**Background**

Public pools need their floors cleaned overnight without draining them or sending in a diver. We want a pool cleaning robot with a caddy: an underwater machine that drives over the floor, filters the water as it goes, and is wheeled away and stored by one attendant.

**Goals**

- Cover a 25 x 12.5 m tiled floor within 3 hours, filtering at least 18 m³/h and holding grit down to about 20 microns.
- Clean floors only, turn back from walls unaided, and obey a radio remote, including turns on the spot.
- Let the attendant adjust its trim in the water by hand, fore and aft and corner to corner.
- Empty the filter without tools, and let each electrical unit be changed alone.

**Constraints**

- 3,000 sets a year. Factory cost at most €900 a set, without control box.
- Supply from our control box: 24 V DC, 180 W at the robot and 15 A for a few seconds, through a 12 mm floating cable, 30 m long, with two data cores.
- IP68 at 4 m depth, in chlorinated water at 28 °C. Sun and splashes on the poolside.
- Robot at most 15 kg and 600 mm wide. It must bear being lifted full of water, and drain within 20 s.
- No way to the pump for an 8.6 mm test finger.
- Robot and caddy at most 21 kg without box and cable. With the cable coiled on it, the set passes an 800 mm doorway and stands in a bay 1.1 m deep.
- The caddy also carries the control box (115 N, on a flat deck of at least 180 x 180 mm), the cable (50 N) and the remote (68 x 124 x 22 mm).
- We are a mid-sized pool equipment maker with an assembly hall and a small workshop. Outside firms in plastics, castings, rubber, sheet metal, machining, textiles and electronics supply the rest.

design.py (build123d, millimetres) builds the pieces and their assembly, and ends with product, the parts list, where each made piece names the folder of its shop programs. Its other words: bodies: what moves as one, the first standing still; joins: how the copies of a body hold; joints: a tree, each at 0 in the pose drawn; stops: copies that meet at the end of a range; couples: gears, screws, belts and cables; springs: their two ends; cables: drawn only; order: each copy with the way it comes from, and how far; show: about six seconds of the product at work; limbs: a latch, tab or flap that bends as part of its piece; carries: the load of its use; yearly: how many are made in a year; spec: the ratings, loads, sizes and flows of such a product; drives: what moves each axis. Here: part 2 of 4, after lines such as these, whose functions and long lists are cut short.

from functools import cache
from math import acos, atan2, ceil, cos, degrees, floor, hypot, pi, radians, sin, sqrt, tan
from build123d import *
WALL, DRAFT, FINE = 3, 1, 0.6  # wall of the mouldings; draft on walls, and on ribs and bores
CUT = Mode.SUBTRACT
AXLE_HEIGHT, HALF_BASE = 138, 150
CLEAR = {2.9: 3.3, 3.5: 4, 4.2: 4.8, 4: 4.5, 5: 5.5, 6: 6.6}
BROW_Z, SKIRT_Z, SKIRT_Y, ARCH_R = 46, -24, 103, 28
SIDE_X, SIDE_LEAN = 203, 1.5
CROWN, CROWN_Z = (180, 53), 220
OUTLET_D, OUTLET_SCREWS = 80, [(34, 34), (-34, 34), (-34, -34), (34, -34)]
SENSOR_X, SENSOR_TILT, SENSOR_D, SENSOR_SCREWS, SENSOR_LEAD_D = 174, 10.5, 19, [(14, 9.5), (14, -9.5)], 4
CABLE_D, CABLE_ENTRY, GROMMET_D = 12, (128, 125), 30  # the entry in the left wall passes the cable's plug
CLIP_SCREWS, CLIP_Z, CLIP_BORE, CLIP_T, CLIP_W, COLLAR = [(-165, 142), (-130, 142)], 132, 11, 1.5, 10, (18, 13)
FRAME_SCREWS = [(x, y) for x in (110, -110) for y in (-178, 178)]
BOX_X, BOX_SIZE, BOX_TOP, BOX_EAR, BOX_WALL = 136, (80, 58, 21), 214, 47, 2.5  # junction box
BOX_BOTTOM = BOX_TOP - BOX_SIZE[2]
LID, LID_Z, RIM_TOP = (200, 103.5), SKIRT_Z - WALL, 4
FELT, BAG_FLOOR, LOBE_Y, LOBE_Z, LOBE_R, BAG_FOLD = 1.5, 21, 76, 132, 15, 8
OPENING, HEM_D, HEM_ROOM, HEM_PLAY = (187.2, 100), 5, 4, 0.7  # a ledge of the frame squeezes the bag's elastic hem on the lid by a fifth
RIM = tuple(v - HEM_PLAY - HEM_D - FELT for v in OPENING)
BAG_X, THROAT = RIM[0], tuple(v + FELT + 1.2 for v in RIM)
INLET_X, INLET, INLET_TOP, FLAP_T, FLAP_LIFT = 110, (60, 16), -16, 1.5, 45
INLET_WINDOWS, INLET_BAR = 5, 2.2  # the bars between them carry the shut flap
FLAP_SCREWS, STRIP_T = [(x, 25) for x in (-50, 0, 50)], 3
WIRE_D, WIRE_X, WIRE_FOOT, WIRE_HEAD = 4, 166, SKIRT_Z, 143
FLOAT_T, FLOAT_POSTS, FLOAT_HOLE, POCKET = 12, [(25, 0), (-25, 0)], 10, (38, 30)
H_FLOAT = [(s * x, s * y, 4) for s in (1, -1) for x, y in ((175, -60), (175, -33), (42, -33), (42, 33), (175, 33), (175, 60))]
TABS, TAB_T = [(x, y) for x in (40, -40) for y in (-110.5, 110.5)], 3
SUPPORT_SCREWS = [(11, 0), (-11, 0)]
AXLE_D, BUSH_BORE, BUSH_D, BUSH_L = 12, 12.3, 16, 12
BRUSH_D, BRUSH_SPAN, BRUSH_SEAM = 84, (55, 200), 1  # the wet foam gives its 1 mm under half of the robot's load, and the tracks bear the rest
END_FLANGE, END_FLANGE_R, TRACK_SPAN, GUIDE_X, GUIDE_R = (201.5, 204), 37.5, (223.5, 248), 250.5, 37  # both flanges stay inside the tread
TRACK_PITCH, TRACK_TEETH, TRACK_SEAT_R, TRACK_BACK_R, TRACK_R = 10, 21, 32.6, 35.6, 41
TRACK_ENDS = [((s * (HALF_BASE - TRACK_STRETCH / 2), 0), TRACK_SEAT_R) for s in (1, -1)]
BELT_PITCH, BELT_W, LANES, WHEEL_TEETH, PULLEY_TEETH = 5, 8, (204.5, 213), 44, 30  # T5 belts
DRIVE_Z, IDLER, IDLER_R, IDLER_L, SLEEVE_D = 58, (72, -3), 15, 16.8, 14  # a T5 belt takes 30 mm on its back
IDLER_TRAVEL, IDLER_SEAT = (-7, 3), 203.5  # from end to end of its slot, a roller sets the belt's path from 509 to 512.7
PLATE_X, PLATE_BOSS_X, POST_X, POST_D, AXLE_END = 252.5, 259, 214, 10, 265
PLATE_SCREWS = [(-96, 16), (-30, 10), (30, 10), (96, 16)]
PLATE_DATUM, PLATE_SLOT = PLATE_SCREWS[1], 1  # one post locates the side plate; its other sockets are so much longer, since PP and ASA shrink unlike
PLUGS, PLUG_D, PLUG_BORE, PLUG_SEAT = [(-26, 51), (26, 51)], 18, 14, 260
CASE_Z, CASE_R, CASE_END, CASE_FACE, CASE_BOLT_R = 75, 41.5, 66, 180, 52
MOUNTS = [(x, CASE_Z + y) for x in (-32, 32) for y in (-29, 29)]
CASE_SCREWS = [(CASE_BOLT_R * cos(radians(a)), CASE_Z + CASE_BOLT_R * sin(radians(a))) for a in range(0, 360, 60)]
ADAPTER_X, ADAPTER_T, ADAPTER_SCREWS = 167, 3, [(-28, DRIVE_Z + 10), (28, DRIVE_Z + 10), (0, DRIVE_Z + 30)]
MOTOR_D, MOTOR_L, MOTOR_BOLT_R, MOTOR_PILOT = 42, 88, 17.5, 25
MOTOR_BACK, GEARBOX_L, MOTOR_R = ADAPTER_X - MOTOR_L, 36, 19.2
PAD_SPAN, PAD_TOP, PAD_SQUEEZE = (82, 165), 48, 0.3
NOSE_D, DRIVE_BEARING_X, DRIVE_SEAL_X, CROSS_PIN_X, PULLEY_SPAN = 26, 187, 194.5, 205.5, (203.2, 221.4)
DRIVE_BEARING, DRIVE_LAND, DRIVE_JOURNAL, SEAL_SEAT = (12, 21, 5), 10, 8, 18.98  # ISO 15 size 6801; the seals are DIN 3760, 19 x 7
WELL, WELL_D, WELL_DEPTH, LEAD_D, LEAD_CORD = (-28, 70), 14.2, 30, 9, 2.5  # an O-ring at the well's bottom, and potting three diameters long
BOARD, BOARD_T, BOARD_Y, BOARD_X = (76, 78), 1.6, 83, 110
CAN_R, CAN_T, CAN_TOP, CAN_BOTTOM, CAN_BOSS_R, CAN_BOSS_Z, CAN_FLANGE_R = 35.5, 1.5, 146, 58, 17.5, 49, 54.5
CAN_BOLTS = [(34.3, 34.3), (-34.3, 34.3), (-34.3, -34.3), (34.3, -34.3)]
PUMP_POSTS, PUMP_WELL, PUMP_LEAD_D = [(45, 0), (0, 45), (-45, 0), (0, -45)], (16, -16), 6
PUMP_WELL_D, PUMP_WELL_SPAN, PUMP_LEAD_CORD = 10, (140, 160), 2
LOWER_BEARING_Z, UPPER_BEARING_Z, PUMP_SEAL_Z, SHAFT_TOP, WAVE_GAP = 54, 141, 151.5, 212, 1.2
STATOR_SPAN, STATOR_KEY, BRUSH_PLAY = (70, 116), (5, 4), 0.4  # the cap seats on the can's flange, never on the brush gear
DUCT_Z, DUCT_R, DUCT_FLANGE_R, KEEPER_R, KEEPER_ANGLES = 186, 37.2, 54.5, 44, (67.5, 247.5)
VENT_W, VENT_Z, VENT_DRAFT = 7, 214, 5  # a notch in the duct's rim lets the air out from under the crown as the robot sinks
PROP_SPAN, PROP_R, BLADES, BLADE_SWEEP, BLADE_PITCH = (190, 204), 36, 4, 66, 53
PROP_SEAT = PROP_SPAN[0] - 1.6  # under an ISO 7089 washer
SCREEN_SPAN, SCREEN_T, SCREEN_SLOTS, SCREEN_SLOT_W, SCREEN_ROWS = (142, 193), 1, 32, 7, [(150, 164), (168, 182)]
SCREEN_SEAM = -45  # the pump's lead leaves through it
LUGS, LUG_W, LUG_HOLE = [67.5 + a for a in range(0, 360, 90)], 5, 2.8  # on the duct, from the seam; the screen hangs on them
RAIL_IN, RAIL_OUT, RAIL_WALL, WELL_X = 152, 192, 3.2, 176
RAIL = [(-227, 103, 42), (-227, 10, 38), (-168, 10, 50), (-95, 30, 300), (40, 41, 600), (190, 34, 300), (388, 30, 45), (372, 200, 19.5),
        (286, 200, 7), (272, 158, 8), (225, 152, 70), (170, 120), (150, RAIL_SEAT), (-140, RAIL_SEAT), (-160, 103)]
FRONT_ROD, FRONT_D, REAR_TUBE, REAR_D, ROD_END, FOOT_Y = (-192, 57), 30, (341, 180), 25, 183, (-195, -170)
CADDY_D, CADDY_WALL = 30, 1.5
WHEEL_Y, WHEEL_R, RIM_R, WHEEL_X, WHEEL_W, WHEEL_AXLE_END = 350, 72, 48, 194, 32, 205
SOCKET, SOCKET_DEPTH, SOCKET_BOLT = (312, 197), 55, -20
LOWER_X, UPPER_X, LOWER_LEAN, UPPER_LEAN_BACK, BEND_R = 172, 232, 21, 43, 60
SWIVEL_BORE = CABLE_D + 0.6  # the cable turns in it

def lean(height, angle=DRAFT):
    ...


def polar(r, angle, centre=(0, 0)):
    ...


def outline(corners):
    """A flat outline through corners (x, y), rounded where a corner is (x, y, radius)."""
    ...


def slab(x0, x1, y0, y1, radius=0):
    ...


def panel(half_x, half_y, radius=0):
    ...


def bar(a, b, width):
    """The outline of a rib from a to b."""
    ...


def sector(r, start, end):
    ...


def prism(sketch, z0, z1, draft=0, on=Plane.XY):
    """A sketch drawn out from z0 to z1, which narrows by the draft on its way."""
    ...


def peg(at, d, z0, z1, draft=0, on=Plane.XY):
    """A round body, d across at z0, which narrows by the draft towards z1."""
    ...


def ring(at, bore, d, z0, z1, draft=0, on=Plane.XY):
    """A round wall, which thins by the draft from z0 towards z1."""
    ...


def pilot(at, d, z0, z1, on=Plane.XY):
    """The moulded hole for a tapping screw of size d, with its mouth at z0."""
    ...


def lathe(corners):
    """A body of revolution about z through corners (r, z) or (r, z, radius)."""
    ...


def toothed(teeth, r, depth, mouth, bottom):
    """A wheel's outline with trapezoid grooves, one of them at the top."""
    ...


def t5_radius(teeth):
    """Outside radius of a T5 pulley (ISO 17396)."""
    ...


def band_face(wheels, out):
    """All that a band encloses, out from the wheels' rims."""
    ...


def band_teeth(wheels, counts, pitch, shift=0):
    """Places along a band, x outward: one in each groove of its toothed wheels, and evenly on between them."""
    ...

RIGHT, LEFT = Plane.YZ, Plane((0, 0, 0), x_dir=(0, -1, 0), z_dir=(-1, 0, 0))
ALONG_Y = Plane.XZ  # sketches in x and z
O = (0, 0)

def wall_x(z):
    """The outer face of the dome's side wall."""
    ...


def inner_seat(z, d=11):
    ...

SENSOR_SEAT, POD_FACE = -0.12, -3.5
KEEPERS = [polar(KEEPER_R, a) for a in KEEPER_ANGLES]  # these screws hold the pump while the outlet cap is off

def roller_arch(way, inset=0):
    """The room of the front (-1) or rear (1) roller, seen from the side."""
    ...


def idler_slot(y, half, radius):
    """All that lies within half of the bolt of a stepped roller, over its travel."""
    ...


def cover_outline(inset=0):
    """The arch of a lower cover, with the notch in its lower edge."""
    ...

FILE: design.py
@cache
def make_track():
    back, tip = TRACK_BACK_R - TRACK_SEAT_R, TRACK_R - TRACK_SEAT_R
    with BuildPart() as track:
        with BuildSketch(Plane.XY.offset(TRACK_SPAN[0])):
            add(band_face(TRACK_ENDS, back))
            add(band_face(TRACK_ENDS, 0), mode=CUT)
            with Locations(band_teeth(TRACK_ENDS, [TRACK_TEETH] * 2, TRACK_PITCH)):
                add(outline([(0.6, -2.7), (0.6, 2.7), (-2.5, 1.5), (-2.5, -1.5)]))
            with Locations(band_teeth(TRACK_ENDS, [TRACK_TEETH] * 2, TRACK_PITCH, 0.5)):
                add(outline([(back - 1, -3.7), (tip, -2.9), (tip, -0.7), (tip - 1, 0), (tip, 0.7), (tip, 2.9), (back - 1, 3.7)]))
        extrude(amount=TRACK_SPAN[1] - TRACK_SPAN[0])
    return track.part


@cache
def make_belt():
    """T5-510, as it lies round pulley, stepped roller and wheel"""
    back = 1
    wheels = [((0, DRIVE_Z), t5_radius(PULLEY_TEETH)), (IDLER, -IDLER_R - back), ((HALF_BASE, 0), t5_radius(WHEEL_TEETH))]
    with BuildPart() as belt:
        with BuildSketch():
            add(band_face(wheels, back))
            add(band_face(wheels, 0), mode=CUT)
            with Locations(band_teeth(wheels, [PULLEY_TEETH, 0, WHEEL_TEETH], BELT_PITCH)):
                add(outline([(0.3, -1.3), (0.3, 1.3), (-1.2, 0.8), (-1.2, -0.8)]))
        extrude(amount=BELT_W / 2, both=True)
    return belt.part


@cache
def make_pulley():
    """A slot in its hub takes the drive pin"""
    x0, x1 = PULLEY_SPAN
    with BuildPart() as pulley:
        add(peg(O, 53, x0, LANES[0] - 0.2))
        add(prism(toothed(PULLEY_TEETH, t5_radius(PULLEY_TEETH) + 0.1, 1.4, 2.75, 1.75), LANES[0] - 0.2, x1, FINE))
        add(ring(O, 13.6, 39, x1, x0 + 2.5, FINE), mode=CUT)
        add(prism(panel(12.6, 3.9, 1), x0 + 2, CROSS_PIN_X + 4.4, FINE))
        add([prism(Rot(0, 0, a) * bar((6, 0), (20, 0), 1.8), x0 + 2, x1 - 2, FINE) for a in (90, 270)])
        add([peg(O, 8.08, x0, x1), peg(O, 8.34, x1, CROSS_PIN_X + 2.5, FINE), prism(panel(10.3, 1.54), x0, CROSS_PIN_X + 1.5, FINE)], mode=CUT)
    return pulley.part


def make_pulley_cover():
    x = PULLEY_SPAN[1]
    with BuildPart() as cover:
        add(lathe([(CLEAR[4] / 2, x), (17.4, x), (17.5, x - 1.5), (19.2, x - 1.5), (19.3, x), (26.5, x), (26.5, x + 1.6), (CLEAR[4] / 2, x + 1.6)]))
    return cover.part


def make_stepped_roller():
    """The thick part tensions one belt; turned round, the same roller serves the other lane"""
    half, bore = IDLER_L / 2, SLEEVE_D / 2 + 0.15
    with BuildPart() as roller:
        add(lathe([(bore, half), (9.5, half), (9.6, 0), (IDLER_R, 0), (IDLER_R + 0.08, -half), (IDLER_R - 2.1, -half), (IDLER_R - 2.2, -2.2), (9.5, -2.2), (9.4, -half), (bore + 0.15, -half)]))
    return roller.part


IDLER_X = IDLER_SEAT + 1.2 + IDLER_L / 2
SLEEVE_END, SLEEVE_BORE, SLEEVE_SINK = IDLER_X + IDLER_L / 2 + 0.2, 6.5, 11
SLEEVE_PROFILE = [(10, IDLER_SEAT), (10, IDLER_SEAT + 1), (SLEEVE_D / 2, IDLER_SEAT + 1), (SLEEVE_D / 2, SLEEVE_END - 0.5), (SLEEVE_D / 2 - 0.5, SLEEVE_END)]


def make_roller_sleeve():
    """A stepped roller runs on it. Pushed up until the belt is taut, it is clamped to the dome's wall by its bolt"""
    with BuildPart() as sleeve:
        add(lathe([(SLEEVE_SINK / 2, IDLER_SEAT), *SLEEVE_PROFILE, (SLEEVE_BORE / 2, SLEEVE_END), (SLEEVE_BORE / 2, IDLER_SEAT + (SLEEVE_SINK - SLEEVE_BORE) / 2)]))
    return sleeve.part


@cache
def make_side_plate():
    """It carries the axles, under the lower cover. Its posts fit over the dome's, and the belts are set through its two windows"""
    face = PLATE_X + WALL
    axles = [(s * HALF_BASE, 0) for s in (1, -1)]
    with BuildPart() as plate:
        add(prism(cover_outline(4.8), PLATE_X, PLATE_BOSS_X - 0.6, DRAFT))
        add(prism(cover_outline(7.2), PLATE_BOSS_X - 0.6, face, DRAFT), mode=CUT)
        webs = [((-140, 4), (-30, 51)), ((140, 4), (30, 51)), ((-26, 51), (26, 51)), ((-140, -4), (-38, 8)), ((140, -4), (38, 8))]
        add([prism(bar(a, b, 2), face - 1, PLATE_BOSS_X - 0.6, FINE) for a, b in webs])
        add([peg(at, 23, face - 1, PLATE_BOSS_X, DRAFT) for at in axles])
        add([prism(idler_slot(s * IDLER[0], 11, 10), face - 1, PLATE_BOSS_X - 0.6, DRAFT) for s in (1, -1)])
        add([peg(at, 15, PLATE_X, POST_X - WALL, FINE) for at in PLATE_SCREWS])
        add([peg(at, 9, PLATE_X, PLATE_X - 9, FINE) for at in PLUGS] + [peg(at, 9, face - 1, PLUG_SEAT - 2.5) for at in PLUGS])
        add([prism(bar(polar(5.5, a, at), polar(11, a, at), 2), PLATE_X, PLATE_X - 14, FINE) for at in PLATE_SCREWS for a in (0, 180)])
        add([peg(at, 10, PLATE_BOSS_X, POST_X + WALL, FINE) for at in PLATE_SCREWS] + [prism(idler_slot(s * IDLER[0], 8.8, 7.8), PLATE_BOSS_X, PLATE_X, DRAFT) for s in (1, -1)], mode=CUT)
        for d, z0, z1, draft in ((POST_D, POST_X - WALL, POST_X, DRAFT), (POST_D + 1.2, POST_X - WALL, POST_X - 2, 45), (CLEAR[4.2], POST_X, POST_X + WALL, 0)):
            slots = [band_face([((x + s * PLATE_SLOT / 2, y), d / 2) for s in (1, -1)], 0) for x, y in PLATE_SCREWS if (x, y) != PLATE_DATUM]
            add([peg(PLATE_DATUM, d, z0, z1, draft), *(prism(slot, z0, z1, draft) for slot in slots)], mode=CUT)
        add([peg(at, BUSH_D, PLATE_X, PLATE_BOSS_X, FINE) for at in axles], mode=CUT)
        add([pilot(at, 4.2, PLATE_BOSS_X, PLATE_X - 10) for at in PLUGS], mode=CUT)
        add([peg(at, 20.4, PLUG_SEAT - 2.5, PLATE_BOSS_X) for at in PLUGS], mode=CUT)
    return plate.part


def make_centre_support():
    """Its fork bears on the axle between the two wheel tubes; z = 0 is the axle."""
    foot = BROW_Z - WALL
    with BuildPart() as support:
        add(prism(panel(16, 14, 3), BROW_Z, foot, DRAFT))
        add(prism(panel(1.8, 13.5, 0.8), foot, -8, FINE))
        add([prism(slab(-8, 8, y - 1, y + 1), foot, foot - 6, DRAFT) for y in (-10, 10)])
        add(prism(outline([(-AXLE_D / 2 - 0.5, -9), (-AXLE_D / 2 - 0.1, AXLE_D / 2 + 0.1, AXLE_D / 2 - 0.1), (AXLE_D / 2 + 0.1, AXLE_D / 2 + 0.1, AXLE_D / 2 - 0.1), (AXLE_D / 2 + 0.5, -9)]), -3, 3, on=RIGHT), mode=CUT)
        add([peg(at, CLEAR[3.5], foot, BROW_Z) for at in SUPPORT_SCREWS], mode=CUT)
    return support.part


# ---------------------------------------------------------------- drive units

CASE = (0, CASE_Z)
SHAFT = (0, DRIVE_Z)
COVER_PLATE = CASE_FACE + 4
DRIVE_SEAT, DRIVE_SHOULDER = DRIVE_BEARING[1] + 0.02, DRIVE_BEARING_X + DRIVE_BEARING[2]  # the outer ring slides in


def lead_in(at, d, z, way, stock=0):
    """The chamfer at z of a seat that lies along way."""
    return peg(at, d + 1, z, z + way * (0.9 + 2 * stock), 30)


def case_flange():
    with BuildSketch() as flat:
        with Locations(CASE):
            Circle(CASE_R + 7)
        with Locations(CASE_SCREWS):
            Circle(5)
    return flat.sketch


@cache
def make_drive_case():
    floor_x, well = CASE_END + WALL, CASE_END + WELL_DEPTH
    with BuildPart() as case:
        add(peg(CASE, 2 * (CASE_R + WALL), CASE_FACE, CASE_END, FINE))
        fillet(case.edges().sort_by(Axis.Z)[0], 4)
        add(prism(case_flange(), CASE_FACE, CASE_FACE - WALL))
        add([peg(at, 7.6, CASE_FACE - WALL, CASE_FACE - 13, DRAFT) for at in CASE_SCREWS])
        add([prism(bar(polar(CASE_R + 1, a, CASE), polar(CASE_BOLT_R - 2.5, a, CASE), 2), CASE_FACE - WALL, CASE_FACE - 12, DRAFT) for a in range(0, 360, 60)])
        add(peg(CASE, 2 * CASE_R, CASE_FACE, floor_x, FINE), mode=CUT)
        # guides for the board's edges
        for s in (1, -1):
            for y0, y1, lap in ((BOARD_Y - 3, BOARD_Y, 3.5), (BOARD_Y + BOARD_T + 0.1, BOARD_Y + BOARD_T + 3.1, 1.6)):
                guide = prism(slab(*sorted((s * (BOARD[1] / 2 - lap), s * 46)), y0, y1), floor_x - 1, BOARD_X + BOARD[0] / 2 - 2, 0.5)
                add(guide.intersect(peg(CASE, 2 * CASE_R + WALL, CASE_FACE, CASE_END, FINE)).solids())
            add(prism(slab(*sorted((s * (BOARD[1] / 2 - 2.4), s * (BOARD[1] / 2 + 3))), BOARD_Y - 0.5, BOARD_Y + BOARD_T + 0.7), floor_x - 1, BOARD_X - BOARD[0] / 2 - 0.2, 0.5))
        # the well in which the lead is potted
        add(peg(WELL, WELL_D + 4.6, floor_x - 1, well + 2.5, DRAFT))
        add([peg(WELL, WELL_D, CASE_END, well, DRAFT), peg(WELL, LEAD_D + 0.2, CASE_END, well + 2.5)], mode=CUT)
        add([pilot(at, 3.5, CASE_FACE, CASE_FACE - 14) for at in CASE_SCREWS], mode=CUT)
    return case.part


@cache
def make_drive_cover(stock=0):
    """stock: what the mould leaves in the bearing's seat."""
    nose_end = DRIVE_SEAL_X + 7
    with BuildPart() as cover:
        add(prism(case_flange(), CASE_FACE, COVER_PLATE, DRAFT))
        add(ring(CASE, 2 * CASE_R - 5.4, 2 * CASE_R - 1.1, CASE_FACE, CASE_FACE - 2.5))
        add(peg(SHAFT, NOSE_D + 0.3, COVER_PLATE, nose_end, FINE))
        add([peg(at, 9.4, COVER_PLATE, inner_seat(at[1]), FINE) for at in MOUNTS])
        add([peg(at, 7.6, CASE_FACE, ADAPTER_X + ADAPTER_T, FINE) for at in ADAPTER_SCREWS])
        add([peg((s * 36, BOARD_Y - 0.5), 5, CASE_FACE, BOARD_X + BOARD[0] / 2 + 0.2, FINE) for s in (1, -1)])  # stops for the board
        add([prism(bar(polar(12, degrees(atan2(y - DRIVE_Z, x)), SHAFT), (0.9 * x, y - 0.1 * (y - DRIVE_Z)), 2.2), COVER_PLATE, COVER_PLATE + 9, DRAFT) for x, y in MOUNTS])
        add(ring(CASE, 85.6, 92.4, CASE_FACE, CASE_FACE + 1.9), mode=CUT)  # groove for an O-ring 86 x 2.5
        add([peg(SHAFT, DRIVE_SEAT + 0.6, CASE_FACE, DRIVE_BEARING_X - 0.5, 2.5), peg(SHAFT, DRIVE_SEAT - 2 * stock, CASE_FACE, DRIVE_SHOULDER), lead_in(SHAFT, DRIVE_SEAT + 0.6, CASE_FACE, 1)], mode=CUT)
        add([peg(SHAFT, 16.5, CASE_FACE, nose_end), peg(SHAFT, SEAL_SEAT, DRIVE_SEAL_X, nose_end), lead_in(SHAFT, SEAL_SEAT, nose_end, -1)], mode=CUT)
        add([pilot(at, 4.2, inner_seat(at[1]), COVER_PLATE) for at in MOUNTS], mode=CUT)
        add([pilot(at, 3.5, ADAPTER_X + ADAPTER_T, CASE_FACE + 1.2) for at in ADAPTER_SCREWS], mode=CUT)
        add([peg(at, CLEAR[3.5], CASE_FACE, COVER_PLATE) for at in CASE_SCREWS], mode=CUT)
    return cover.part


MOTOR_BOLTS = [polar(MOTOR_BOLT_R, a, SHAFT) for a in range(45, 360, 90)]


def adapter_outline():
    wheels = [(SHAFT, MOTOR_D / 2 + 1.5), (ADAPTER_SCREWS[1], 6), (ADAPTER_SCREWS[2], 6), (ADAPTER_SCREWS[0], 6)]
    return band_face(wheels, 0)


def make_motor_adapter():
    with BuildPart() as plate:
        with BuildSketch(Plane.XY.offset(ADAPTER_X)):
            add(adapter_outline())
            with Locations(SHAFT):
                Circle(MOTOR_PILOT / 2 + 0.15, mode=CUT)
            with Locations(MOTOR_BOLTS):
                Circle(CLEAR[4] / 2, mode=CUT)
            with Locations(ADAPTER_SCREWS):
                Circle(CLEAR[3.5] / 2, mode=CUT)
        extrude(amount=ADAPTER_T)
    return plate.part


def motor_tabs(grip=0):
    return [prism(slab(x - 2, x + 2, DRIVE_Z + 9 + grip, DRIVE_Z + 9.6 - grip), MOTOR_BACK, MOTOR_BACK - 4) for x in (-9, 9)]


def make_gearmotor():
    """Two planetary stages, a brushed motor and its two terminals."""
    back = MOTOR_BACK
    with BuildPart() as motor:
        add(lathe([(4.1, ADAPTER_X + 2), (MOTOR_PILOT / 2, ADAPTER_X + 2), (MOTOR_PILOT / 2, ADAPTER_X), (MOTOR_D / 2, ADAPTER_X, 0.8), (MOTOR_D / 2, ADAPTER_X - GEARBOX_L), (MOTOR_R, ADAPTER_X - GEARBOX_L),
                   (MOTOR_R, back, 2), (6, back), (6, back - 3), (0, back - 3), (0, ADAPTER_X - 20), (4.1, ADAPTER_X - 20)]).moved(Pos(*SHAFT)))
        add([peg(at, 4, ADAPTER_X, ADAPTER_X - 9) for at in MOTOR_BOLTS], mode=CUT)
        add(motor_tabs())
    return motor.part


def make_motor_plug():
    """Two blade receptacles in a keyed housing, pushed on the motor's terminals."""
    with BuildPart() as plug:
        add(prism(slab(-13, 13, DRIVE_Z + 6.5, DRIVE_Z + 12, 1), MOTOR_BACK, MOTOR_BACK - 8))
        add(motor_tabs(grip=0.02), mode=CUT)
    return plug.part


def motor_bed():
    """The room of the right gearmotor, in the robot's frame."""
    return [peg(SHAFT, 2 * MOTOR_R, CASE_END - 40, ADAPTER_X, on=RIGHT), peg(SHAFT, MOTOR_D, ADAPTER_X - GEARBOX_L, CASE_FACE + 40, on=RIGHT)]


def make_heat_pad():
    """Alumina-filled silicone, 2 W/mK, which the tapered case wedges under the gearmotor.
    Through it and the wetted wall the motor has 2.3 K/W: at its rated load, 13.5 W of loss, it runs at about 65 C in a pool of 28 C."""
    with BuildPart() as pad:
        add(peg(CASE, 2 * (CASE_R + PAD_SQUEEZE), CASE_FACE, CASE_END, FINE, RIGHT))
        add(prism(slab(*PAD_SPAN, -CASE_R, CASE_R), PAD_TOP, CASE_Z - CASE_R - 1, DRAFT), mode=Mode.INTERSECT)
        add(motor_bed(), mode=CUT)
    return pad.part


COUPLING, SET_SCREW_X, GEAR_SHAFT_END = (ADAPTER_X + ADAPTER_T + 1, DRIVE_BEARING_X - 1), 176, 182


def make_gearmotor_output():
    with BuildPart() as shaft:
        add(peg(O, 8, ADAPTER_X - 19.9, GEAR_SHAFT_END))
        add(prism(slab(-5, 5, 3, 5), COUPLING[0] + 1, GEAR_SHAFT_END), mode=CUT)
    return shaft.part


DRIVE_SHAFT_END, COUPLING_BORE, COUPLING_DEPTH = PULLEY_SPAN[1] - 0.1, 8.02, 11.5
# The shaft steps down from the bearing's seat to the seal's land and again to the pulley, so that neither bearing nor cross hole touches land or lips.
LAND_SPAN = (DRIVE_SHOULDER + 1.3, PULLEY_SPAN[0] - 2.2)
DRIVE_SHAFT_PROFILE = [(7.5, COUPLING[0]), (8, COUPLING[0] + 0.5), (8, COUPLING[1]), (7, COUPLING[1]), (7, DRIVE_BEARING_X), (DRIVE_BEARING[0] / 2, DRIVE_BEARING_X), (DRIVE_BEARING[0] / 2, DRIVE_SHOULDER),
                       (DRIVE_LAND / 2, LAND_SPAN[0]), (DRIVE_LAND / 2, LAND_SPAN[1]), (DRIVE_JOURNAL / 2, PULLEY_SPAN[0] - 0.2), (DRIVE_JOURNAL / 2, DRIVE_SHAFT_END - 1), (3.5, DRIVE_SHAFT_END)]


def make_drive_shaft():
    with BuildPart() as shaft:
        bottom, r = COUPLING[0] + COUPLING_DEPTH, COUPLING_BORE / 2
        add(lathe([(r, COUPLING[0] + 0.3), (r + 0.3, COUPLING[0]), *DRIVE_SHAFT_PROFILE, (2, DRIVE_SHAFT_END), (2, DRIVE_SHAFT_END - 9), (1.65, DRIVE_SHAFT_END - 9), (1.65, DRIVE_SHAFT_END - 12),
                   (0, DRIVE_SHAFT_END - 13), (0, bottom + 3.85), (3.9, bottom + 1.5), (3.9, bottom), (r, bottom)]))
        add([peg((0, CROSS_PIN_X), 2.98, -5, 5, on=RIGHT), peg((0, SET_SCREW_X), 4, -9, 0, on=ALONG_Y)], mode=CUT)
    return shaft.part


def make_potting(mouth, lead, length):
    """Elastic polyurethane, which bonds to the lead's polyurethane jacket; z = 0 is the well's mouth."""
    with BuildPart() as potting:
        add(peg(O, mouth, 0, length, DRAFT))
        add(peg(O, lead, 0, length), mode=CUT)
    return potting.part


def make_controller_board():
    with BuildPart() as board:
        with BuildSketch():
            RectangleRounded(*BOARD, 1)
        extrude(amount=BOARD_T)
    return board.part


# ---------------------------------------------------------------- pump

CAP_TOP, CAP_SPIGOT = CAN_TOP + 4, (2 * (CAN_R - CAN_T) - 0.2, 8)
PUMP_SEAT = 22.02  # ISO 15 size 608: both outer rings slide in; the lower takes the propeller's thrust, the upper the wave washer


def can_profile(out):
    """The can's inner skin, or the skin that lies out from it."""
    inner, boss = CAN_R - CAN_T + out, CAN_BOSS_R - CAN_T + out
    return [(0, CAN_BOSS_Z + CAN_T - out), (boss, CAN_BOSS_Z + CAN_T - out, 3 + out), (boss, CAN_BOTTOM + CAN_T - out, 4.2 - out), (inner, CAN_BOTTOM + CAN_T - out, 4 + out),
            (inner, CAN_TOP - out, 5.2 - out), (CAN_FLANGE_R, CAN_TOP - out)]


def make_motor_can():
    with BuildPart() as can:
        add(lathe(can_profile(0) + can_profile(CAN_T)[::-1]))
        add([peg(at, CLEAR[4], CAN_TOP - 3, CAN_TOP + 1) for at in CAN_BOLTS], mode=CUT)
    return can.part


CUP_R, CUP_FLANGE, CUP_RIM = CAN_BOSS_R - CAN_T - 0.05, (CAN_BOTTOM + CAN_T + 0.5, CAN_BOTTOM + CAN_T + 3), (27.3, 29.8)
ROTOR_SHOULDER, CAP_SHOULDER = LOWER_BEARING_Z + 7, UPPER_BEARING_Z + 7 + WAVE_GAP


def make_bearing_cup(stock=0):
    """The lower bearing's seat; the magnet ring stands on its rim."""
    foot, (under, top), (inner, outer) = CAN_BOSS_Z + CAN_T, CUP_FLANGE, CUP_RIM
    with BuildPart() as cup:
        add(lathe([(8, foot), (CUP_R - 3.2, foot), (CUP_R, foot + 3.2), (CUP_R, under), (outer, under), (outer - 0.15, STATOR_SPAN[0]), (inner + 0.15, STATOR_SPAN[0]), (inner, top), (8, top)]))
        add([peg(O, PUMP_SEAT - 2 * stock, LOWER_BEARING_Z, top), lead_in(O, PUMP_SEAT, top, -1, stock), ring(O, 25.6, 28.4, top, LOWER_BEARING_Z + 1, DRAFT)], mode=CUT)
    return cup.part


def make_wave_washer():
    """Three waves preload the pump's bearings; it stands 0.3 higher than its gap."""
    thick = 0.3
    rims = [Edge.make_spline([(*polar(r, a), WAVE_GAP / 2 * cos(radians(3 * a)) - thick / 2) for a in range(0, 360, 15)], periodic=True) for r in (7.9, 10.85)]
    with BuildPart() as washer:
        add(Solid.extrude(Face.make_surface_from_curves(*rims), (0, 0, thick)))
    return washer.part


def make_pump_stator():
    """Ferrite magnets in a steel flux ring; the notch between the poles times the brushes."""
    (width, depth), top = STATOR_KEY, STATOR_SPAN[1]
    with BuildPart() as stator:
        add(ring(O, 51, 2 * (CAN_R - CAN_T) - 0.1, *STATOR_SPAN))
        add(prism(slab(-width / 2 - 0.1, width / 2 + 0.1, 31, CAN_R), top, top - depth - 0.3), mode=CUT)
    return stator.part


def make_pump_armature():
    """Laminations, end windings and commutator, whose hub keeps the carbon dust off the upper bearing."""
    with BuildPart() as rotor:
        add(lathe([(5, 64), (21, 64, 4), (21, 71), (25, 71), (25, 115), (21, 115), (21, 123, 4), (11, 123), (11, 136), (8, 136), (8, UPPER_BEARING_Z - 0.8), (5, UPPER_BEARING_Z - 0.8)]))
    return rotor.part


def make_brush_gear():
    """Plate with two brush boxes and carbon brushes; its skirt stands on the magnet ring with a tongue in that ring's notch, and the cap keeps it there."""
    (width, depth), foot = STATOR_KEY, STATOR_SPAN[1]
    with BuildPart() as gear:
        add([ring(O, 30, 2 * (CAN_R - CAN_T) - 1, 133, 135.5), ring(O, 64, 2 * (CAN_R - CAN_T) - 0.3, foot, CAN_TOP - CAP_SPIGOT[1] - BRUSH_PLAY)])
        add(prism(slab(-width / 2, width / 2, 32, 33.7), foot, foot - depth))
        add([prism(slab(*sorted((s * 15, s * 30)), -5, 5), 125.5, 133) for s in (1, -1)])
        add([prism(slab(*sorted((s * 11.02, s * 16)), -3, 3), 127, 132) for s in (1, -1)])
        add(peg(PUMP_WELL, 7, 130, 137), mode=CUT)
    return gear.part


ARMATURE_SEAT = 10.03  # pressed into a bore of 10
PUMP_SHAFT_PROFILE = [(3.5, LOWER_BEARING_Z - 1), (4, LOWER_BEARING_Z - 0.5), (4, ROTOR_SHOULDER), (ARMATURE_SEAT / 2, ROTOR_SHOULDER), (ARMATURE_SEAT / 2, UPPER_BEARING_Z), (4, UPPER_BEARING_Z), (4, PROP_SEAT - 1.5),
                      (3.6, PROP_SEAT), (3, PROP_SEAT), (3, PROP_SPAN[1] - 2), (2, PROP_SPAN[1] - 2), (2, PROP_SPAN[1] - 0.4), (2.5, PROP_SPAN[1] - 0.4), (2.5, SHAFT_TOP - 0.5), (2, SHAFT_TOP)]
SHAFT_FLAT = 2.55


def make_pump_shaft():
    with BuildPart() as shaft:
        add(lathe([(0, LOWER_BEARING_Z - 1), *PUMP_SHAFT_PROFILE, (0.8, SHAFT_TOP), (0, SHAFT_TOP - 1.4)]))
        add(prism(slab(-4, 4, SHAFT_FLAT, 5), PROP_SPAN[0] + 0.5, PROP_SPAN[1]), mode=CUT)
    return shaft.part


@cache
def make_pump_cap(stock=0):
    bottom, mouth = PUMP_WELL_SPAN
    with BuildPart() as cap:
        with BuildSketch() as plate:
            Circle(46)
            with Locations(CAN_BOLTS + PUMP_POSTS):
                Circle(5.4)
        add(prism(plate.sketch, CAN_TOP, CAP_TOP, DRAFT))
        add(lathe([(31.2, CAN_TOP), (CAP_SPIGOT[0] / 2 + 1.4 * stock, CAN_TOP), (CAP_SPIGOT[0] / 2 + stock, CAN_TOP - CAP_SPIGOT[1]), (31.3, CAN_TOP - CAP_SPIGOT[1])]))
        add([peg(O, 28, CAN_TOP, UPPER_BEARING_Z, DRAFT), peg(O, 27, CAP_TOP, PUMP_SEAL_Z + 7, DRAFT)])
        add([peg(at, 9, CAP_TOP, DUCT_Z, FINE) for at in PUMP_POSTS] + [peg(PUMP_WELL, PUMP_WELL_D + 4.6, CAP_TOP, mouth, DRAFT), peg(PUMP_WELL, PUMP_WELL_D + 3.6, CAN_TOP, bottom - 2, DRAFT)])
        add([prism(Rot(0, 0, a) * bar((11.5, 0), (42, 0), 2.4), CAP_TOP, CAP_TOP + 6, DRAFT) for a in range(0, 360, 90)])
        add(ring(O, 79.6, 86.4, CAN_TOP, CAN_TOP + 1.9), mode=CUT)  # groove for an O-ring 80 x 2.5
        add([peg(O, PUMP_SEAT - 2 * stock, UPPER_BEARING_Z, CAP_SHOULDER), lead_in(O, PUMP_SEAT, UPPER_BEARING_Z, 1, stock), peg(O, 15, CAN_TOP, PUMP_SEAL_Z)], mode=CUT)
        add([peg(O, SEAL_SEAT, PUMP_SEAL_Z, PUMP_SEAL_Z + 7), lead_in(O, SEAL_SEAT, PUMP_SEAL_Z + 7, -1)], mode=CUT)
        add([peg(PUMP_WELL, PUMP_WELL_D, mouth, bottom, DRAFT), peg(PUMP_WELL, PUMP_LEAD_D + 0.2, bottom - 2, bottom)], mode=CUT)
        add([peg(at, CLEAR[4], CAN_TOP, CAP_TOP) for at in CAN_BOLTS] + [pilot(at, 4.2, DUCT_Z, CAP_TOP + 2) for at in PUMP_POSTS], mode=CUT)
    return cap.part


BLADE_FOOT = PROP_SPAN[0] + 0.8
BLADE_Z = (BLADE_FOOT, BLADE_FOOT + BLADE_PITCH * BLADE_SWEEP / 360)


def wound(sketch, z0, z1):
    """A section screwed up along the propeller's helix, which starts at the blade's lower edge."""
    turn = BLADE_SWEEP / (BLADE_Z[1] - BLADE_Z[0])
    helix = Solid.extrude_linear_with_rotation(sketch.faces()[0], (0, 0, 0), (0, 0, z1 - z0), (z1 - z0) * turn)
    return Pos(0, 0, z0) * Rot(0, 0, (z0 - BLADE_Z[0]) * turn) * helix


@cache
def make_propeller():
    with BuildPart() as propeller:
        blade = wound(outline([(5, -1.6), (PROP_R + 2, -4.4), (PROP_R + 2, 4.4), (5, 1.6)]), *BLADE_Z).intersect(prism(sector(PROP_R, 0, BLADE_SWEEP), *PROP_SPAN)).solid()
        with PolarLocations(0, BLADES):
            add(blade)
        add(peg(O, 13.4, *PROP_SPAN, FINE))
        with BuildSketch() as bore:
            Circle(3.16)
            add(slab(-4, 4, SHAFT_FLAT + 0.16, 5), mode=CUT)
        add([prism(bore.sketch, *PROP_SPAN, FINE), peg(O, 6.4, PROP_SPAN[0], PROP_SPAN[0] + 1)], mode=CUT)
    return propeller.part


def duct_vent():
    return prism(slab(DUCT_R - 3, DUCT_R + 6, -VENT_W / 2, VENT_W / 2), CROWN_Z, VENT_Z, VENT_DRAFT)


def make_outlet_duct():
    top, seat = CROWN_Z - 0.5, CROWN_Z - WALL
    with BuildPart() as duct:
        add(lathe([(DUCT_FLANGE_R, DUCT_Z), (DUCT_FLANGE_R, DUCT_Z + WALL), (DUCT_R + 2.9, DUCT_Z + WALL, 2), (DUCT_R + 2.6, top), (DUCT_R - 0.15, top), (DUCT_R + 0.2, DUCT_Z, 3)]))
        add([peg(at, 8, DUCT_Z + WALL, seat, FINE) for at in OUTLET_SCREWS] + [prism(Rot(0, 0, SCREEN_SEAM + a) * bar((50, 0), (DUCT_FLANGE_R + 2, 0), LUG_W), DUCT_Z, DUCT_Z + WALL) for a in LUGS])
        add([prism(Rot(0, 0, a) * bar((DUCT_R + 1.5, 0), (45.5, 0), 2), DUCT_Z + WALL, seat - 2, FINE) for a in range(45, 360, 90)])
        add([peg(at, 6.4, DUCT_Z + WALL, seat, FINE) for at in KEEPERS] + [prism(Rot(0, 0, a) * bar((DUCT_R + 1.5, 0), (KEEPER_R - 2, 0), 3.4), DUCT_Z + WALL, seat - 1, FINE) for a in KEEPER_ANGLES])
        add([pilot(at, 2.9, seat, seat - 14) for at in KEEPERS], mode=CUT)
        add([pilot(at, 3.5, seat, DUCT_Z + WALL) for at in OUTLET_SCREWS] + [peg(at, CLEAR[4.2], DUCT_Z, DUCT_Z + WALL) for at in PUMP_POSTS], mode=CUT)
        add([peg(at, 8.4, DUCT_Z + WALL, DUCT_Z + 6) for at in PUMP_POSTS], mode=CUT)
        add(duct_vent(), mode=CUT)
    return duct.part


SCREEN_R, SCREEN_GAP = DUCT_FLANGE_R + 0.05, 7.5
SCREEN_ANGLES = [k * 360 / SCREEN_SLOTS for k in range(1, SCREEN_SLOTS)]


def make_pump_screen():
    """Keeps the bag off the propeller."""
    with BuildPart() as screen:
        add(ring(O, 2 * SCREEN_R, 2 * (SCREEN_R + SCREEN_T), *SCREEN_SPAN))
        add(prism(sector(70, -SCREEN_GAP / 2, SCREEN_GAP / 2), 140, 200), mode=CUT)
        half = degrees(SCREEN_SLOT_W / 2 / (SCREEN_R + SCREEN_T / 2))
        add([prism(sector(70, a - half, a + half), *row) for a in SCREEN_ANGLES for row in SCREEN_ROWS], mode=CUT)
        add([prism(sector(70, a - LUG_HOLE, a + LUG_HOLE), DUCT_Z - 0.1, DUCT_Z + WALL + 0.1) for a in LUGS], mode=CUT)
    return screen.part


# ---------------------------------------------------------------- base frame, lid and filter

def tab_channel(at, grow=0):
    """The channel in the frame's wall down which a tab's nut is dropped."""
    way, r = (1 if at[1] > 0 else -1), 4.33 + grow
    shape = outline([(at[0] + s * r, y, *more) for s, y, *more in ((-1, way * (99 + 0.9 * grow)), (1, way * (99 + 0.9 * grow)), (1, at[1] + way * (r + 0.7), 2 + grow), (-1, at[1] + way * (r + 0.7), 2 + grow))][::way])
    return prism(shape, BROW_Z + WALL, LID_Z + 4 - min(grow, 1), FINE)


def frame_brace():
    """The side rims rise toward the roller arches, and brace them."""
    half = [(170, SKIRT_Z), (170, BROW_Z + 2), (108, BROW_Z + 16, 15), (62, RIM_TOP, 20)]
    side = prism(outline(half + [(-y, *rest) for y, *rest in half[::-1]]), -210, 210, on=RIGHT)
    return side.cut(*[prism(roller_arch(way, WALL / 2), -220, 220, on=RIGHT) for way in (1, -1)])

@cache
def make_base_frame():
    deck = BROW_Z + WALL
    with BuildPart() as frame:
        for way in (1, -1):
            add(prism(roller_arch(way, WALL), -210, 210, on=RIGHT).cut(prism(roller_arch(way), -220, 220, on=RIGHT)))
        for s in (1, -1):
            add(prism(slab(*sorted((s * OPENING[0], s * 210)), -SKIRT_Y + 1.5, SKIRT_Y - 1.5), SKIRT_Z, SKIRT_Z + WALL))
            add(prism(slab(*sorted((s * OPENING[0], s * (OPENING[0] + 3.8))), -180, 180), SKIRT_Z, deck + 20, FINE).intersect(frame_brace()).solid())
        add(prism(panel(wall_x(SKIRT_Z) - WALL - 0.3, 185.7, 7), SKIRT_Z, deck + 20, SIDE_LEAN), mode=Mode.INTERSECT)
        add([tab_channel(at, 2.6).intersect(prism(roller_arch(1 if at[1] > 0 else -1, WALL / 2), -60, 60, on=RIGHT)).solid() for at in TABS])
        add([peg(at, 12, SKIRT_Z, LID_Z) for at in TABS])
        # the ledge that holds the bag's hem down on the lid
        with BuildSketch(Plane.XY.offset(SKIRT_Z + HEM_ROOM)):
            add(panel(OPENING[0] + 1.5, OPENING[1] + 1.5))
            add(panel(*THROAT, 1), mode=CUT)
        extrude(amount=2.5)
        supports = [(x, way * HALF_BASE) for x, _ in SUPPORT_SCREWS for way in (1, -1)]
        add([peg(at, 7.4, deck, deck + 10, DRAFT) for at in supports])
        add([pilot(at, 3.5, BROW_Z, deck + 8) for at in supports] + [peg(at, CLEAR[4.2], BROW_Z, deck) for at in FRAME_SCREWS], mode=CUT)
        add([tab_channel(at) for at in TABS] + [peg(at, CLEAR[4], LID_Z, LID_Z + 4) for at in TABS], mode=CUT)
    return frame.part


def make_lid_tab():
    with BuildPart() as tab:
        add(prism(band_face([(O, 6), ((0, 15), 4.5)], 0), 0, -TAB_T))
        add(prism(slab(-1.1, 1.1, 6.5, 18.5, 0.6), -TAB_T, -TAB_T - 4, 2))
        add(peg(O, 4.2, 0, -TAB_T), mode=CUT)
    return tab.part


WIRES = [(s * WIRE_X, way * LOBE_Y) for way in (-1, 1) for s in (1, -1)]
INLETS = [Pos(INLET_X, 0), Rot(0, 0, 180) * Pos(INLET_X, 0)]
FLOAT_TOP = SKIRT_Z + 2 * FLOAT_T


def inlet_windows():
    pitch = (2 * INLET[0] + INLET_BAR) / INLET_WINDOWS
    return [Pos((k - (INLET_WINDOWS - 1) / 2) * pitch) * prism(panel((pitch - INLET_BAR) / 2 + 0.1, INLET[1] + 0.2, 3), LID_Z, INLET_TOP, DRAFT) for k in range(INLET_WINDOWS)]


@cache
def make_bottom_lid():
    with BuildPart() as lid:
        add(prism(panel(*LID, 4), LID_Z, SKIRT_Z))
        add(prism(panel(*RIM, 2), SKIRT_Z, RIM_TOP, FINE))
        add(prism(panel(RIM[0] - 2.2, RIM[1] - 2.2, 1), RIM_TOP, SKIRT_Z, FINE), mode=CUT)
        add(prism(panel(POCKET[0] + 2.3, POCKET[1] + 2.3, 5), SKIRT_Z, SKIRT_Z + FLOAT_T, FINE))
        add(prism(panel(POCKET[0] + 0.3, POCKET[1] + 0.3, 3), SKIRT_Z + FLOAT_T, SKIRT_Z, FINE), mode=CUT)
        add([prism(slab(-RIM[0] + 1, RIM[0] - 1, y - 1, y + 1), SKIRT_Z, SKIRT_Z + FLOAT_T, FINE) for y in (46, -46)])
        add([peg(at, 8.8, SKIRT_Z, RIM_TOP + 4, FINE) for at in WIRES] + [peg(at, 9, SKIRT_Z, FLOAT_TOP - 0.5, FINE) for at in FLOAT_POSTS])
        for place in INLETS:
            add(place * prism(panel(INLET[0] + 3, INLET[1] + 3, 5), SKIRT_Z, INLET_TOP, DRAFT))
            add([place * peg(at, 7.4, SKIRT_Z, INLET_TOP, DRAFT) for at in FLAP_SCREWS])
            add(place * prism(slab(-INLET[0], INLET[0], FLAP_SCREWS[0][1] - 1, FLAP_SCREWS[0][1] + 1), SKIRT_Z, INLET_TOP, DRAFT))
            add([place * window for window in inlet_windows()] + [place * pilot(at, 3.5, INLET_TOP, LID_Z + 1.5) for at in FLAP_SCREWS], mode=CUT)
        add([peg(at, WIRE_D - 0.06, RIM_TOP + 4, WIRE_FOOT) for at in WIRES], mode=CUT)
        add([pilot(at, 4.2, FLOAT_TOP, FLOAT_TOP - 15) for at in FLOAT_POSTS] + [peg(at, 4.6, LID_Z, FLOAT_TOP - 17.5, FINE) for at in FLOAT_POSTS], mode=CUT)
    return lid.part


FLAP_EDGE = (INLET[0] + 4, -INLET[1] - 4, FLAP_SCREWS[0][1] + 6)


def make_inlet_flap():
    with BuildPart() as flap:
        with BuildSketch():
            add(slab(-FLAP_EDGE[0], FLAP_EDGE[0], *FLAP_EDGE[1:], 3))
            with Locations(FLAP_SCREWS):
                Circle(CLEAR[3.5] / 2, mode=CUT)
        extrude(amount=FLAP_T)
    return flap.part


def make_flap_strip():
    y = FLAP_SCREWS[0][1]
    with BuildPart() as strip:
        with BuildSketch():
            add(slab(-INLET[0], INLET[0], y - 4.5, y + 4.5, 3))
            with Locations(FLAP_SCREWS):
                Circle(CLEAR[3.5] / 2, mode=CUT)
        extrude(amount=STRIP_T)
    return strip.part


def make_pocket_float():
    with BuildPart() as block:
        with BuildSketch():
            add(panel(*POCKET, 4))
            with Locations(FLOAT_POSTS):
                Circle(FLOAT_HOLE / 2, mode=CUT)
        extrude(amount=FLOAT_T)
    return block.part


def make_h_float():
    with BuildPart() as block:
        with BuildSketch():
            add(outline(H_FLOAT))
            with Locations(FLOAT_POSTS):
                Circle(FLOAT_HOLE / 2, mode=CUT)
        extrude(amount=FLOAT_T)
    return block.part


def make_bag_wire():
    """Both ends are knurled, and bite into their sockets."""
    with BuildPart() as wire:
        add(peg(O, WIRE_D, WIRE_FOOT, WIRE_HEAD))
        chamfer(wire.edges().filter_by(GeomType.CIRCLE), 0.5)
    return wire.part


def bar_body(inset=0):
    r, half = LOBE_R - inset, WIRE_X + 10 - inset
    with BuildPart() as body:
        add(peg(O, 2 * r, -half, half, on=RIGHT))
        add(prism(panel(half, LOBE_R + 5), 0.3 - inset, LOBE_R + 1, 1.5), mode=Mode.INTERSECT)
    return body.part


def make_bag_bar():
    """The half-round bar that a lobe of the bag hangs over; z = 0 is its axis."""
    with BuildPart() as top:
        add(bar_body())
        add(bar_body(2.2), mode=CUT)
        add([peg((s * WIRE_X, 0), 8.6, LOBE_R - 1.4, 0.3, FINE) for s in (1, -1)])
        add([prism(slab(x - 0.9, x + 0.9, -20, 20), LOBE_R, 2, FINE).intersect(bar_body(1)).solid() for x in range(-120, 121, 60)])
        add([peg((s * WIRE_X, 0), WIRE_D - 0.06, 0, WIRE_HEAD - LOBE_Z) for s in (1, -1)], mode=CUT)
    return top.part


BAG_LEAN = degrees(atan2(RIM[1] - LOBE_Y - LOBE_R, LOBE_Z - SKIRT_Z))


def bag_corners(out):
    """All that lies under the bag's cloth, or under a line out from it."""
    r = LOBE_R + out
    y, z = polar(r, BAG_LEAN, (LOBE_Y, LOBE_Z))
    half = [(y + lean(z - SKIRT_Z, BAG_LEAN), SKIRT_Z), (y - lean(LOBE_Z + r - z, BAG_LEAN), LOBE_Z + r, r - 0.01), (LOBE_Y - r, LOBE_Z + r, r - 0.01), (LOBE_Y - r, BAG_FLOOR + out, BAG_FOLD + FELT - out)]
    return half + [(-y, *rest) for y, *rest in half[::-1]]


def make_bag_body():
    with BuildPart() as cloth:
        with BuildSketch(Plane.YZ):
            add(outline(bag_corners(FELT)))
            add(outline(bag_corners(0)), mode=CUT)
        extrude(amount=BAG_X, both=True)
    return cloth.part


def make_bag_end():
    """A flatlock seam joins it to the body edge to edge, and needs no allowance."""
    with BuildPart() as cloth:
        extrude(outline(bag_corners(FELT)), FELT, dir=(0, 0, 1))
    return cloth.part


def make_bag_hem():
    """The elastic hem keeps the bag on the lid's rim when the lid is out; z = 0 is its middle."""
    half_x, half_y = (v + FELT + HEM_D / 2 for v in RIM)
    with BuildPart() as hem:
        with BuildSketch(Plane.YZ):
            with Locations((half_y, 0)):
                Circle(HEM_D / 2)
        sweep(path=panel(half_x, half_y, HEM_D / 2 + 0.5).faces()[0].outer_wire())
    return hem.part


def clip_section():
    with BuildSketch() as flat:
        Circle(LOBE_R + FELT + 1.8)
        Circle(LOBE_R + FELT - 0.2, mode=CUT)
        add(sector(40, 192, 348), mode=CUT)
    return flat.sketch


def make_bag_clip():
    with BuildPart() as clip:
        add(prism(clip_section(), 0, 6, FINE))
        add(prism(clip_section(), 0, -6, FINE))
    return clip.part


# ---------------------------------------------------------------- wiring and sensor

# Each unit's lead ends in a right-angle plug under the junction box: place, thread, lead, and the way that the lead leaves
OUTLETS = {"Master": ((-22, -11), 20, LEAD_D, 180), "Supply": ((12, 14), 16, CABLE_D, 90), "Slave": ((-24, 16), 12, LEAD_D, 180), "Pump": ((5, -16), 12, PUMP_LEAD_D, 270), "Sensor": ((27, -16), 12, SENSOR_LEAD_D, 270)}
SOCKET_NOSE, SOCKET_TAIL, PLUG_DROP, PLUG_BOOT, LOOM_D = 10, 12.5, 23, 26, 3
LOOM_Z = BOX_BOTTOM + SOCKET_TAIL + LOOM_D / 2
LOOMS = [(OUTLETS["Master"][0], at) for name, (at, *_) in OUTLETS.items() if name != "Master"]


def outlet(name):
    at, _, _, angle = OUTLETS[name]
    return Pos(*at, BOX_BOTTOM) * Rot(0, 0, angle)


def socket_section(d):
    """Its flat clocks a socket in the box."""
    with BuildSketch() as flat:
        Circle(d / 2)
        add(slab(d / 2 - 0.5, d, -d, d), mode=CUT)
    return flat.sketch


def box_hollow(top=BOX_TOP):
    return prism(panel(BOX_SIZE[0] / 2 - 2.7, BOX_SIZE[1] / 2 - 2.7, 2.3), BOX_BOTTOM + BOX_WALL, top, -FINE)


def make_junction_box():
    """The sockets close the holes of its floor, and it is potted on the bench, mouth up as it hangs"""
    with BuildPart() as box:
        add(prism(panel(BOX_SIZE[0] / 2, BOX_SIZE[1] / 2, 5), BOX_BOTTOM, BOX_TOP, FINE))
        add(prism(panel(BOX_EAR + 6, 7, 6), BOX_BOTTOM, BOX_BOTTOM + BOX_WALL))
        add(box_hollow(), mode=CUT)
        add([outlet(name) * prism(socket_section(d + 0.2), 0, BOX_WALL) for name, (_, d, *_) in OUTLETS.items()], mode=CUT)
        add([peg((s * BOX_EAR, 0), CLEAR[3.5], BOX_BOTTOM, BOX_BOTTOM + BOX_WALL) for s in (1, -1)], mode=CUT)
    return box.part


def make_socket(name):
    """A keyed panel socket, fitted from inside; z = 0 is the box's underside."""
    d = OUTLETS[name][1]
    with BuildPart() as socket:
        add([prism(socket_section(d), -SOCKET_NOSE, BOX_WALL), peg(O, d + 5, BOX_WALL, BOX_WALL + 2), peg(O, d, BOX_WALL + 2, SOCKET_TAIL)])
    return socket.part


def make_lead_plug(name):
    """Its coupling nut draws it on to its socket, and its lead leaves along x."""
    _, d, lead, _ = OUTLETS[name]
    head, foot = max(d, lead + 4) / 2 + 1, -PLUG_DROP - lead / 2 - 3
    with BuildPart() as plug:
        add(lathe([(0, -SOCKET_NOSE), (d / 2, -SOCKET_NOSE), (d / 2, -2), (d / 2 + 2.5, -2), (d / 2 + 2.5, -13), (head, -14), (head, foot, 2), (0, foot)]))
        add(peg((0, -PLUG_DROP), lead + 4, 0, PLUG_BOOT, on=RIGHT))
    return plug.part


def make_box_potting():
    """It covers the sockets' tails and the four looms between them."""
    with BuildPart() as potting:
        add(box_hollow(BOX_TOP - 2))
        add([outlet(name) * make_socket(name) for name in OUTLETS], mode=CUT)
        add([prism(band_face([(at, LOOM_D / 2 + 0.1) for at in loom], 0), LOOM_Z - LOOM_D / 2, LOOM_Z + LOOM_D / 2) for loom in LOOMS], mode=CUT)
    return potting.part


POD_DEPTH, POD_WELL = 26, (8, 12)
POD_END = POD_FACE - POD_DEPTH - POD_WELL[1]


def make_sensor_pod():
    """z = 0 is the dome's skin; the lead is potted in the well at its back"""
    with BuildPart() as pod:
        add([peg(O, 23.6, POD_FACE, POD_FACE - POD_DEPTH, DRAFT), peg(O, POD_WELL[0] + 4.6, POD_FACE - POD_DEPTH, POD_END, DRAFT)])
        add(peg(O, POD_WELL[0], POD_END, POD_FACE - POD_DEPTH, DRAFT), mode=CUT)
        add([peg(at, 6.4, POD_FACE, POD_FACE - 9, DRAFT) for at in SENSOR_SCREWS])
        add([prism(bar((0.62 * x, 0.62 * y), (0.9 * x, 0.9 * y), 2.4), POD_FACE, POD_FACE - 8, DRAFT) for x, y in SENSOR_SCREWS])
        add([peg(O, 21, POD_FACE, POD_FACE - 1.5), peg(O, 18.6, POD_FACE, POD_FACE - POD_DEPTH + 2.4, DRAFT), peg(O, SENSOR_LEAD_D, POD_FACE, POD_END)], mode=CUT)
        add([pilot(at, 2.9, POD_FACE, POD_FACE - 10) for at in SENSOR_SCREWS], mode=CUT)
    return pod.part


def make_sensor_window():
    with BuildPart() as window:
        bezel = [(7.4, 0.3), (7.9, 0.3), (8, 1.2), (SENSOR_D / 2 - 0.3, 1.2, 0.5)]
        add(lathe([(0, 2), (4.5, 2, 8), *bezel, (SENSOR_D / 2 - 0.2, POD_FACE), (10.1, POD_FACE), (10.1, POD_FACE - 1.5), (7.3, POD_FACE - 1.5), (7.2, -1), (4, 0), (0, 0)]))
    return window.part


def make_infrared_sensor():
    with BuildPart() as sensor:
        add(peg(O, 17.6, POD_FACE - 1.5, POD_FACE - POD_DEPTH + 2.4))
        add([peg((s * 3.4, 0), 5, POD_FACE - 1.5, -1.5) for s in (1, -1)])
    return sensor.part


def make_grommet():
    """It is slit on one side, and is wrapped round the cable behind the plug"""
    lip = GROMMET_D / 2 + 2.5
    with BuildPart() as grommet:
        add(lathe([(CABLE_D / 2, -6), (lip, -6, 1.5), (lip, -WALL), (GROMMET_D / 2, -WALL), (GROMMET_D / 2, 0), (lip, 0), (lip, 3, 1.5), (8, 4), (7.4, 10), (CABLE_D / 2, 10)]))
    return grommet.part


def make_p_clip():
    """An open loop about the cable's axis, z. Its screw draws the two tabs shut, and the loop squeezes the jacket by 1 mm."""
    top, reach = CLIP_Z - CABLE_ENTRY[1], CLIP_SCREWS[0][1] - CABLE_ENTRY[0]
    with BuildPart() as clip:
        with BuildSketch():
            Circle(CLIP_BORE / 2 + CLIP_T)
            add(slab(0, reach + 5, top - 2 * CLIP_T - 0.1, top))
            Circle(CLIP_BORE / 2, mode=CUT)
            add(slab(0, reach + 6, top - CLIP_T - 0.1, top - CLIP_T), mode=CUT)
        extrude(amount=CLIP_W / 2, both=True)
        add(peg((reach, 0), CLEAR[3.5], -10, 0, on=ALONG_Y), mode=CUT)
    return clip.part


SWIVEL_SCREWS, SWIVEL_RIB = [(30, 13.5), (-30, 13.5)], 15.6


def swivel_outline(inset=0):
    teeth = [corner for x in range(40, -41, -20) for corner in ((x + 10, 20), (x, 31 - abs(x) / 10, 3))]
    with BuildSketch() as flat:
        add(outline([(-50, -13, 5), (50, -13, 5), *teeth, (-50, 20)]))
        if inset:
            offset(amount=-inset, kind=Kind.INTERSECTION)
    return flat.sketch


@cache
def make_swivel_half():
    """One half of the hand grip; x runs along the cable, whose collar lies between two ribs. With the plug out, the grip is held and the cable is spun in it until its twist is gone."""
    with BuildPart() as half:
        add(prism(swivel_outline(), 0, 12, 4))
        add(prism(swivel_outline(2.4), 0, 9.8, 4), mode=CUT)
        add([prism(slab(x - 1, x + 1, -11.5, 18), 10.5, 0, FINE) for x in (-SWIVEL_RIB, 0, SWIVEL_RIB)])
        add([peg(SWIVEL_SCREWS[0], 10.4, 10.5, 0, FINE), peg(SWIVEL_SCREWS[1], 7, 10.5, 0, FINE)])
        add([peg(SWIVEL_SCREWS[0], 6.2, 12, 2.5, FINE), peg(SWIVEL_SCREWS[0], CLEAR[2.9], 0, 3), pilot(SWIVEL_SCREWS[1], 2.9, 0, 9.8)], mode=CUT)
        add([prism(slab(x - 0.8, x + 0.8, -15, 6), 11.4, 13) for x in range(-44, 45, 4)], mode=CUT)
        add(peg(O, SWIVEL_BORE, -60, 60, on=RIGHT), mode=CUT)
    return half.part


def make_cable_plug():
    """Four pins, key and locking collar; the cable comes in from below."""
    with BuildPart() as plug:
        add(lathe([(0, 20), (CABLE_D / 2, 20), (CABLE_D / 2, 0), (11, 0), (13, 4), (14, 30), (16.5, 33), (16.5, 56, 1.5), (12, 56), (12, 63), (10, 63), (10, 50), (0, 50)]))
        with PolarLocations(0, 12):
            add([prism(slab(15.5, 17.6, -1.2, 1.2), 35, 54), prism(slab(12, 14.8, -1, 1), 6, 27)])
        add([peg(polar(4.5, a), 2, 50, 59) for a in range(45, 360, 90)] + [prism(slab(-1.2, 1.2, 8.6, 10.5), 50, 63)])
    return plug.part


# ---------------------------------------------------------------- caddy

WHEEL = (WHEEL_Y, WHEEL_R)
WELL_R = WHEEL_R + 2


def on_upright(s, forward=0):
    """In the rail's plane: a place s up the upright from the socket's mouth."""
    return polar(forward, 180 - LOWER_LEAN, polar(s, 90 - LOWER_LEAN, SOCKET))


UPRIGHT = Plane((*SOCKET, LOWER_X), x_dir=(0, 0, 1), z_dir=(*polar(1, 90 - LOWER_LEAN), 0))


def rail_outline(inset=0):
    with BuildSketch() as flat:
        add(outline(RAIL))
        with Locations((HALF_BASE, AXLE_HEIGHT), (-HALF_BASE, AXLE_HEIGHT)):
            Circle(BRUSH_D / 2 + 2, mode=CUT)
        fillet([v for v in flat.vertices() if abs(hypot(abs(v.X) - HALF_BASE, v.Y - AXLE_HEIGHT) - BRUSH_D / 2 - 2) < 0.01], 9)
        if inset:
            offset(amount=-inset)
    return flat.sketch


@cache
def rail_body(inset=0):
    with BuildPart() as body:
        add(prism(rail_outline(inset), RAIL_IN - inset / 10, RAIL_OUT - inset, DRAFT))
        fillet(body.faces().sort_by(Axis.Z)[-1].edges(), 5 - inset)
        add(peg(WHEEL, 2 * (WELL_R + 0.4 + 0.75 * inset), RAIL_OUT + 1, WELL_X - inset, DRAFT), mode=CUT)
        add([peg(at, d + 2 * inset, RAIL_OUT + 1, ROD_END + RAIL_WALL - inset, DRAFT) for at, d in ((FRONT_ROD, 23), (REAR_TUBE, 19))], mode=CUT)
    return body.part


def rail_foot(inset=0):
    return prism(slab(FOOT_Y[0] + inset, FOOT_Y[1] - inset, inset, 12 + 3 * inset, 3.2 - inset), RAIL_IN - inset / 10, 172 - inset, FINE)


def socket_bore():
    return peg(O, CADDY_D + 0.4, -12, 40, on=UPRIGHT)
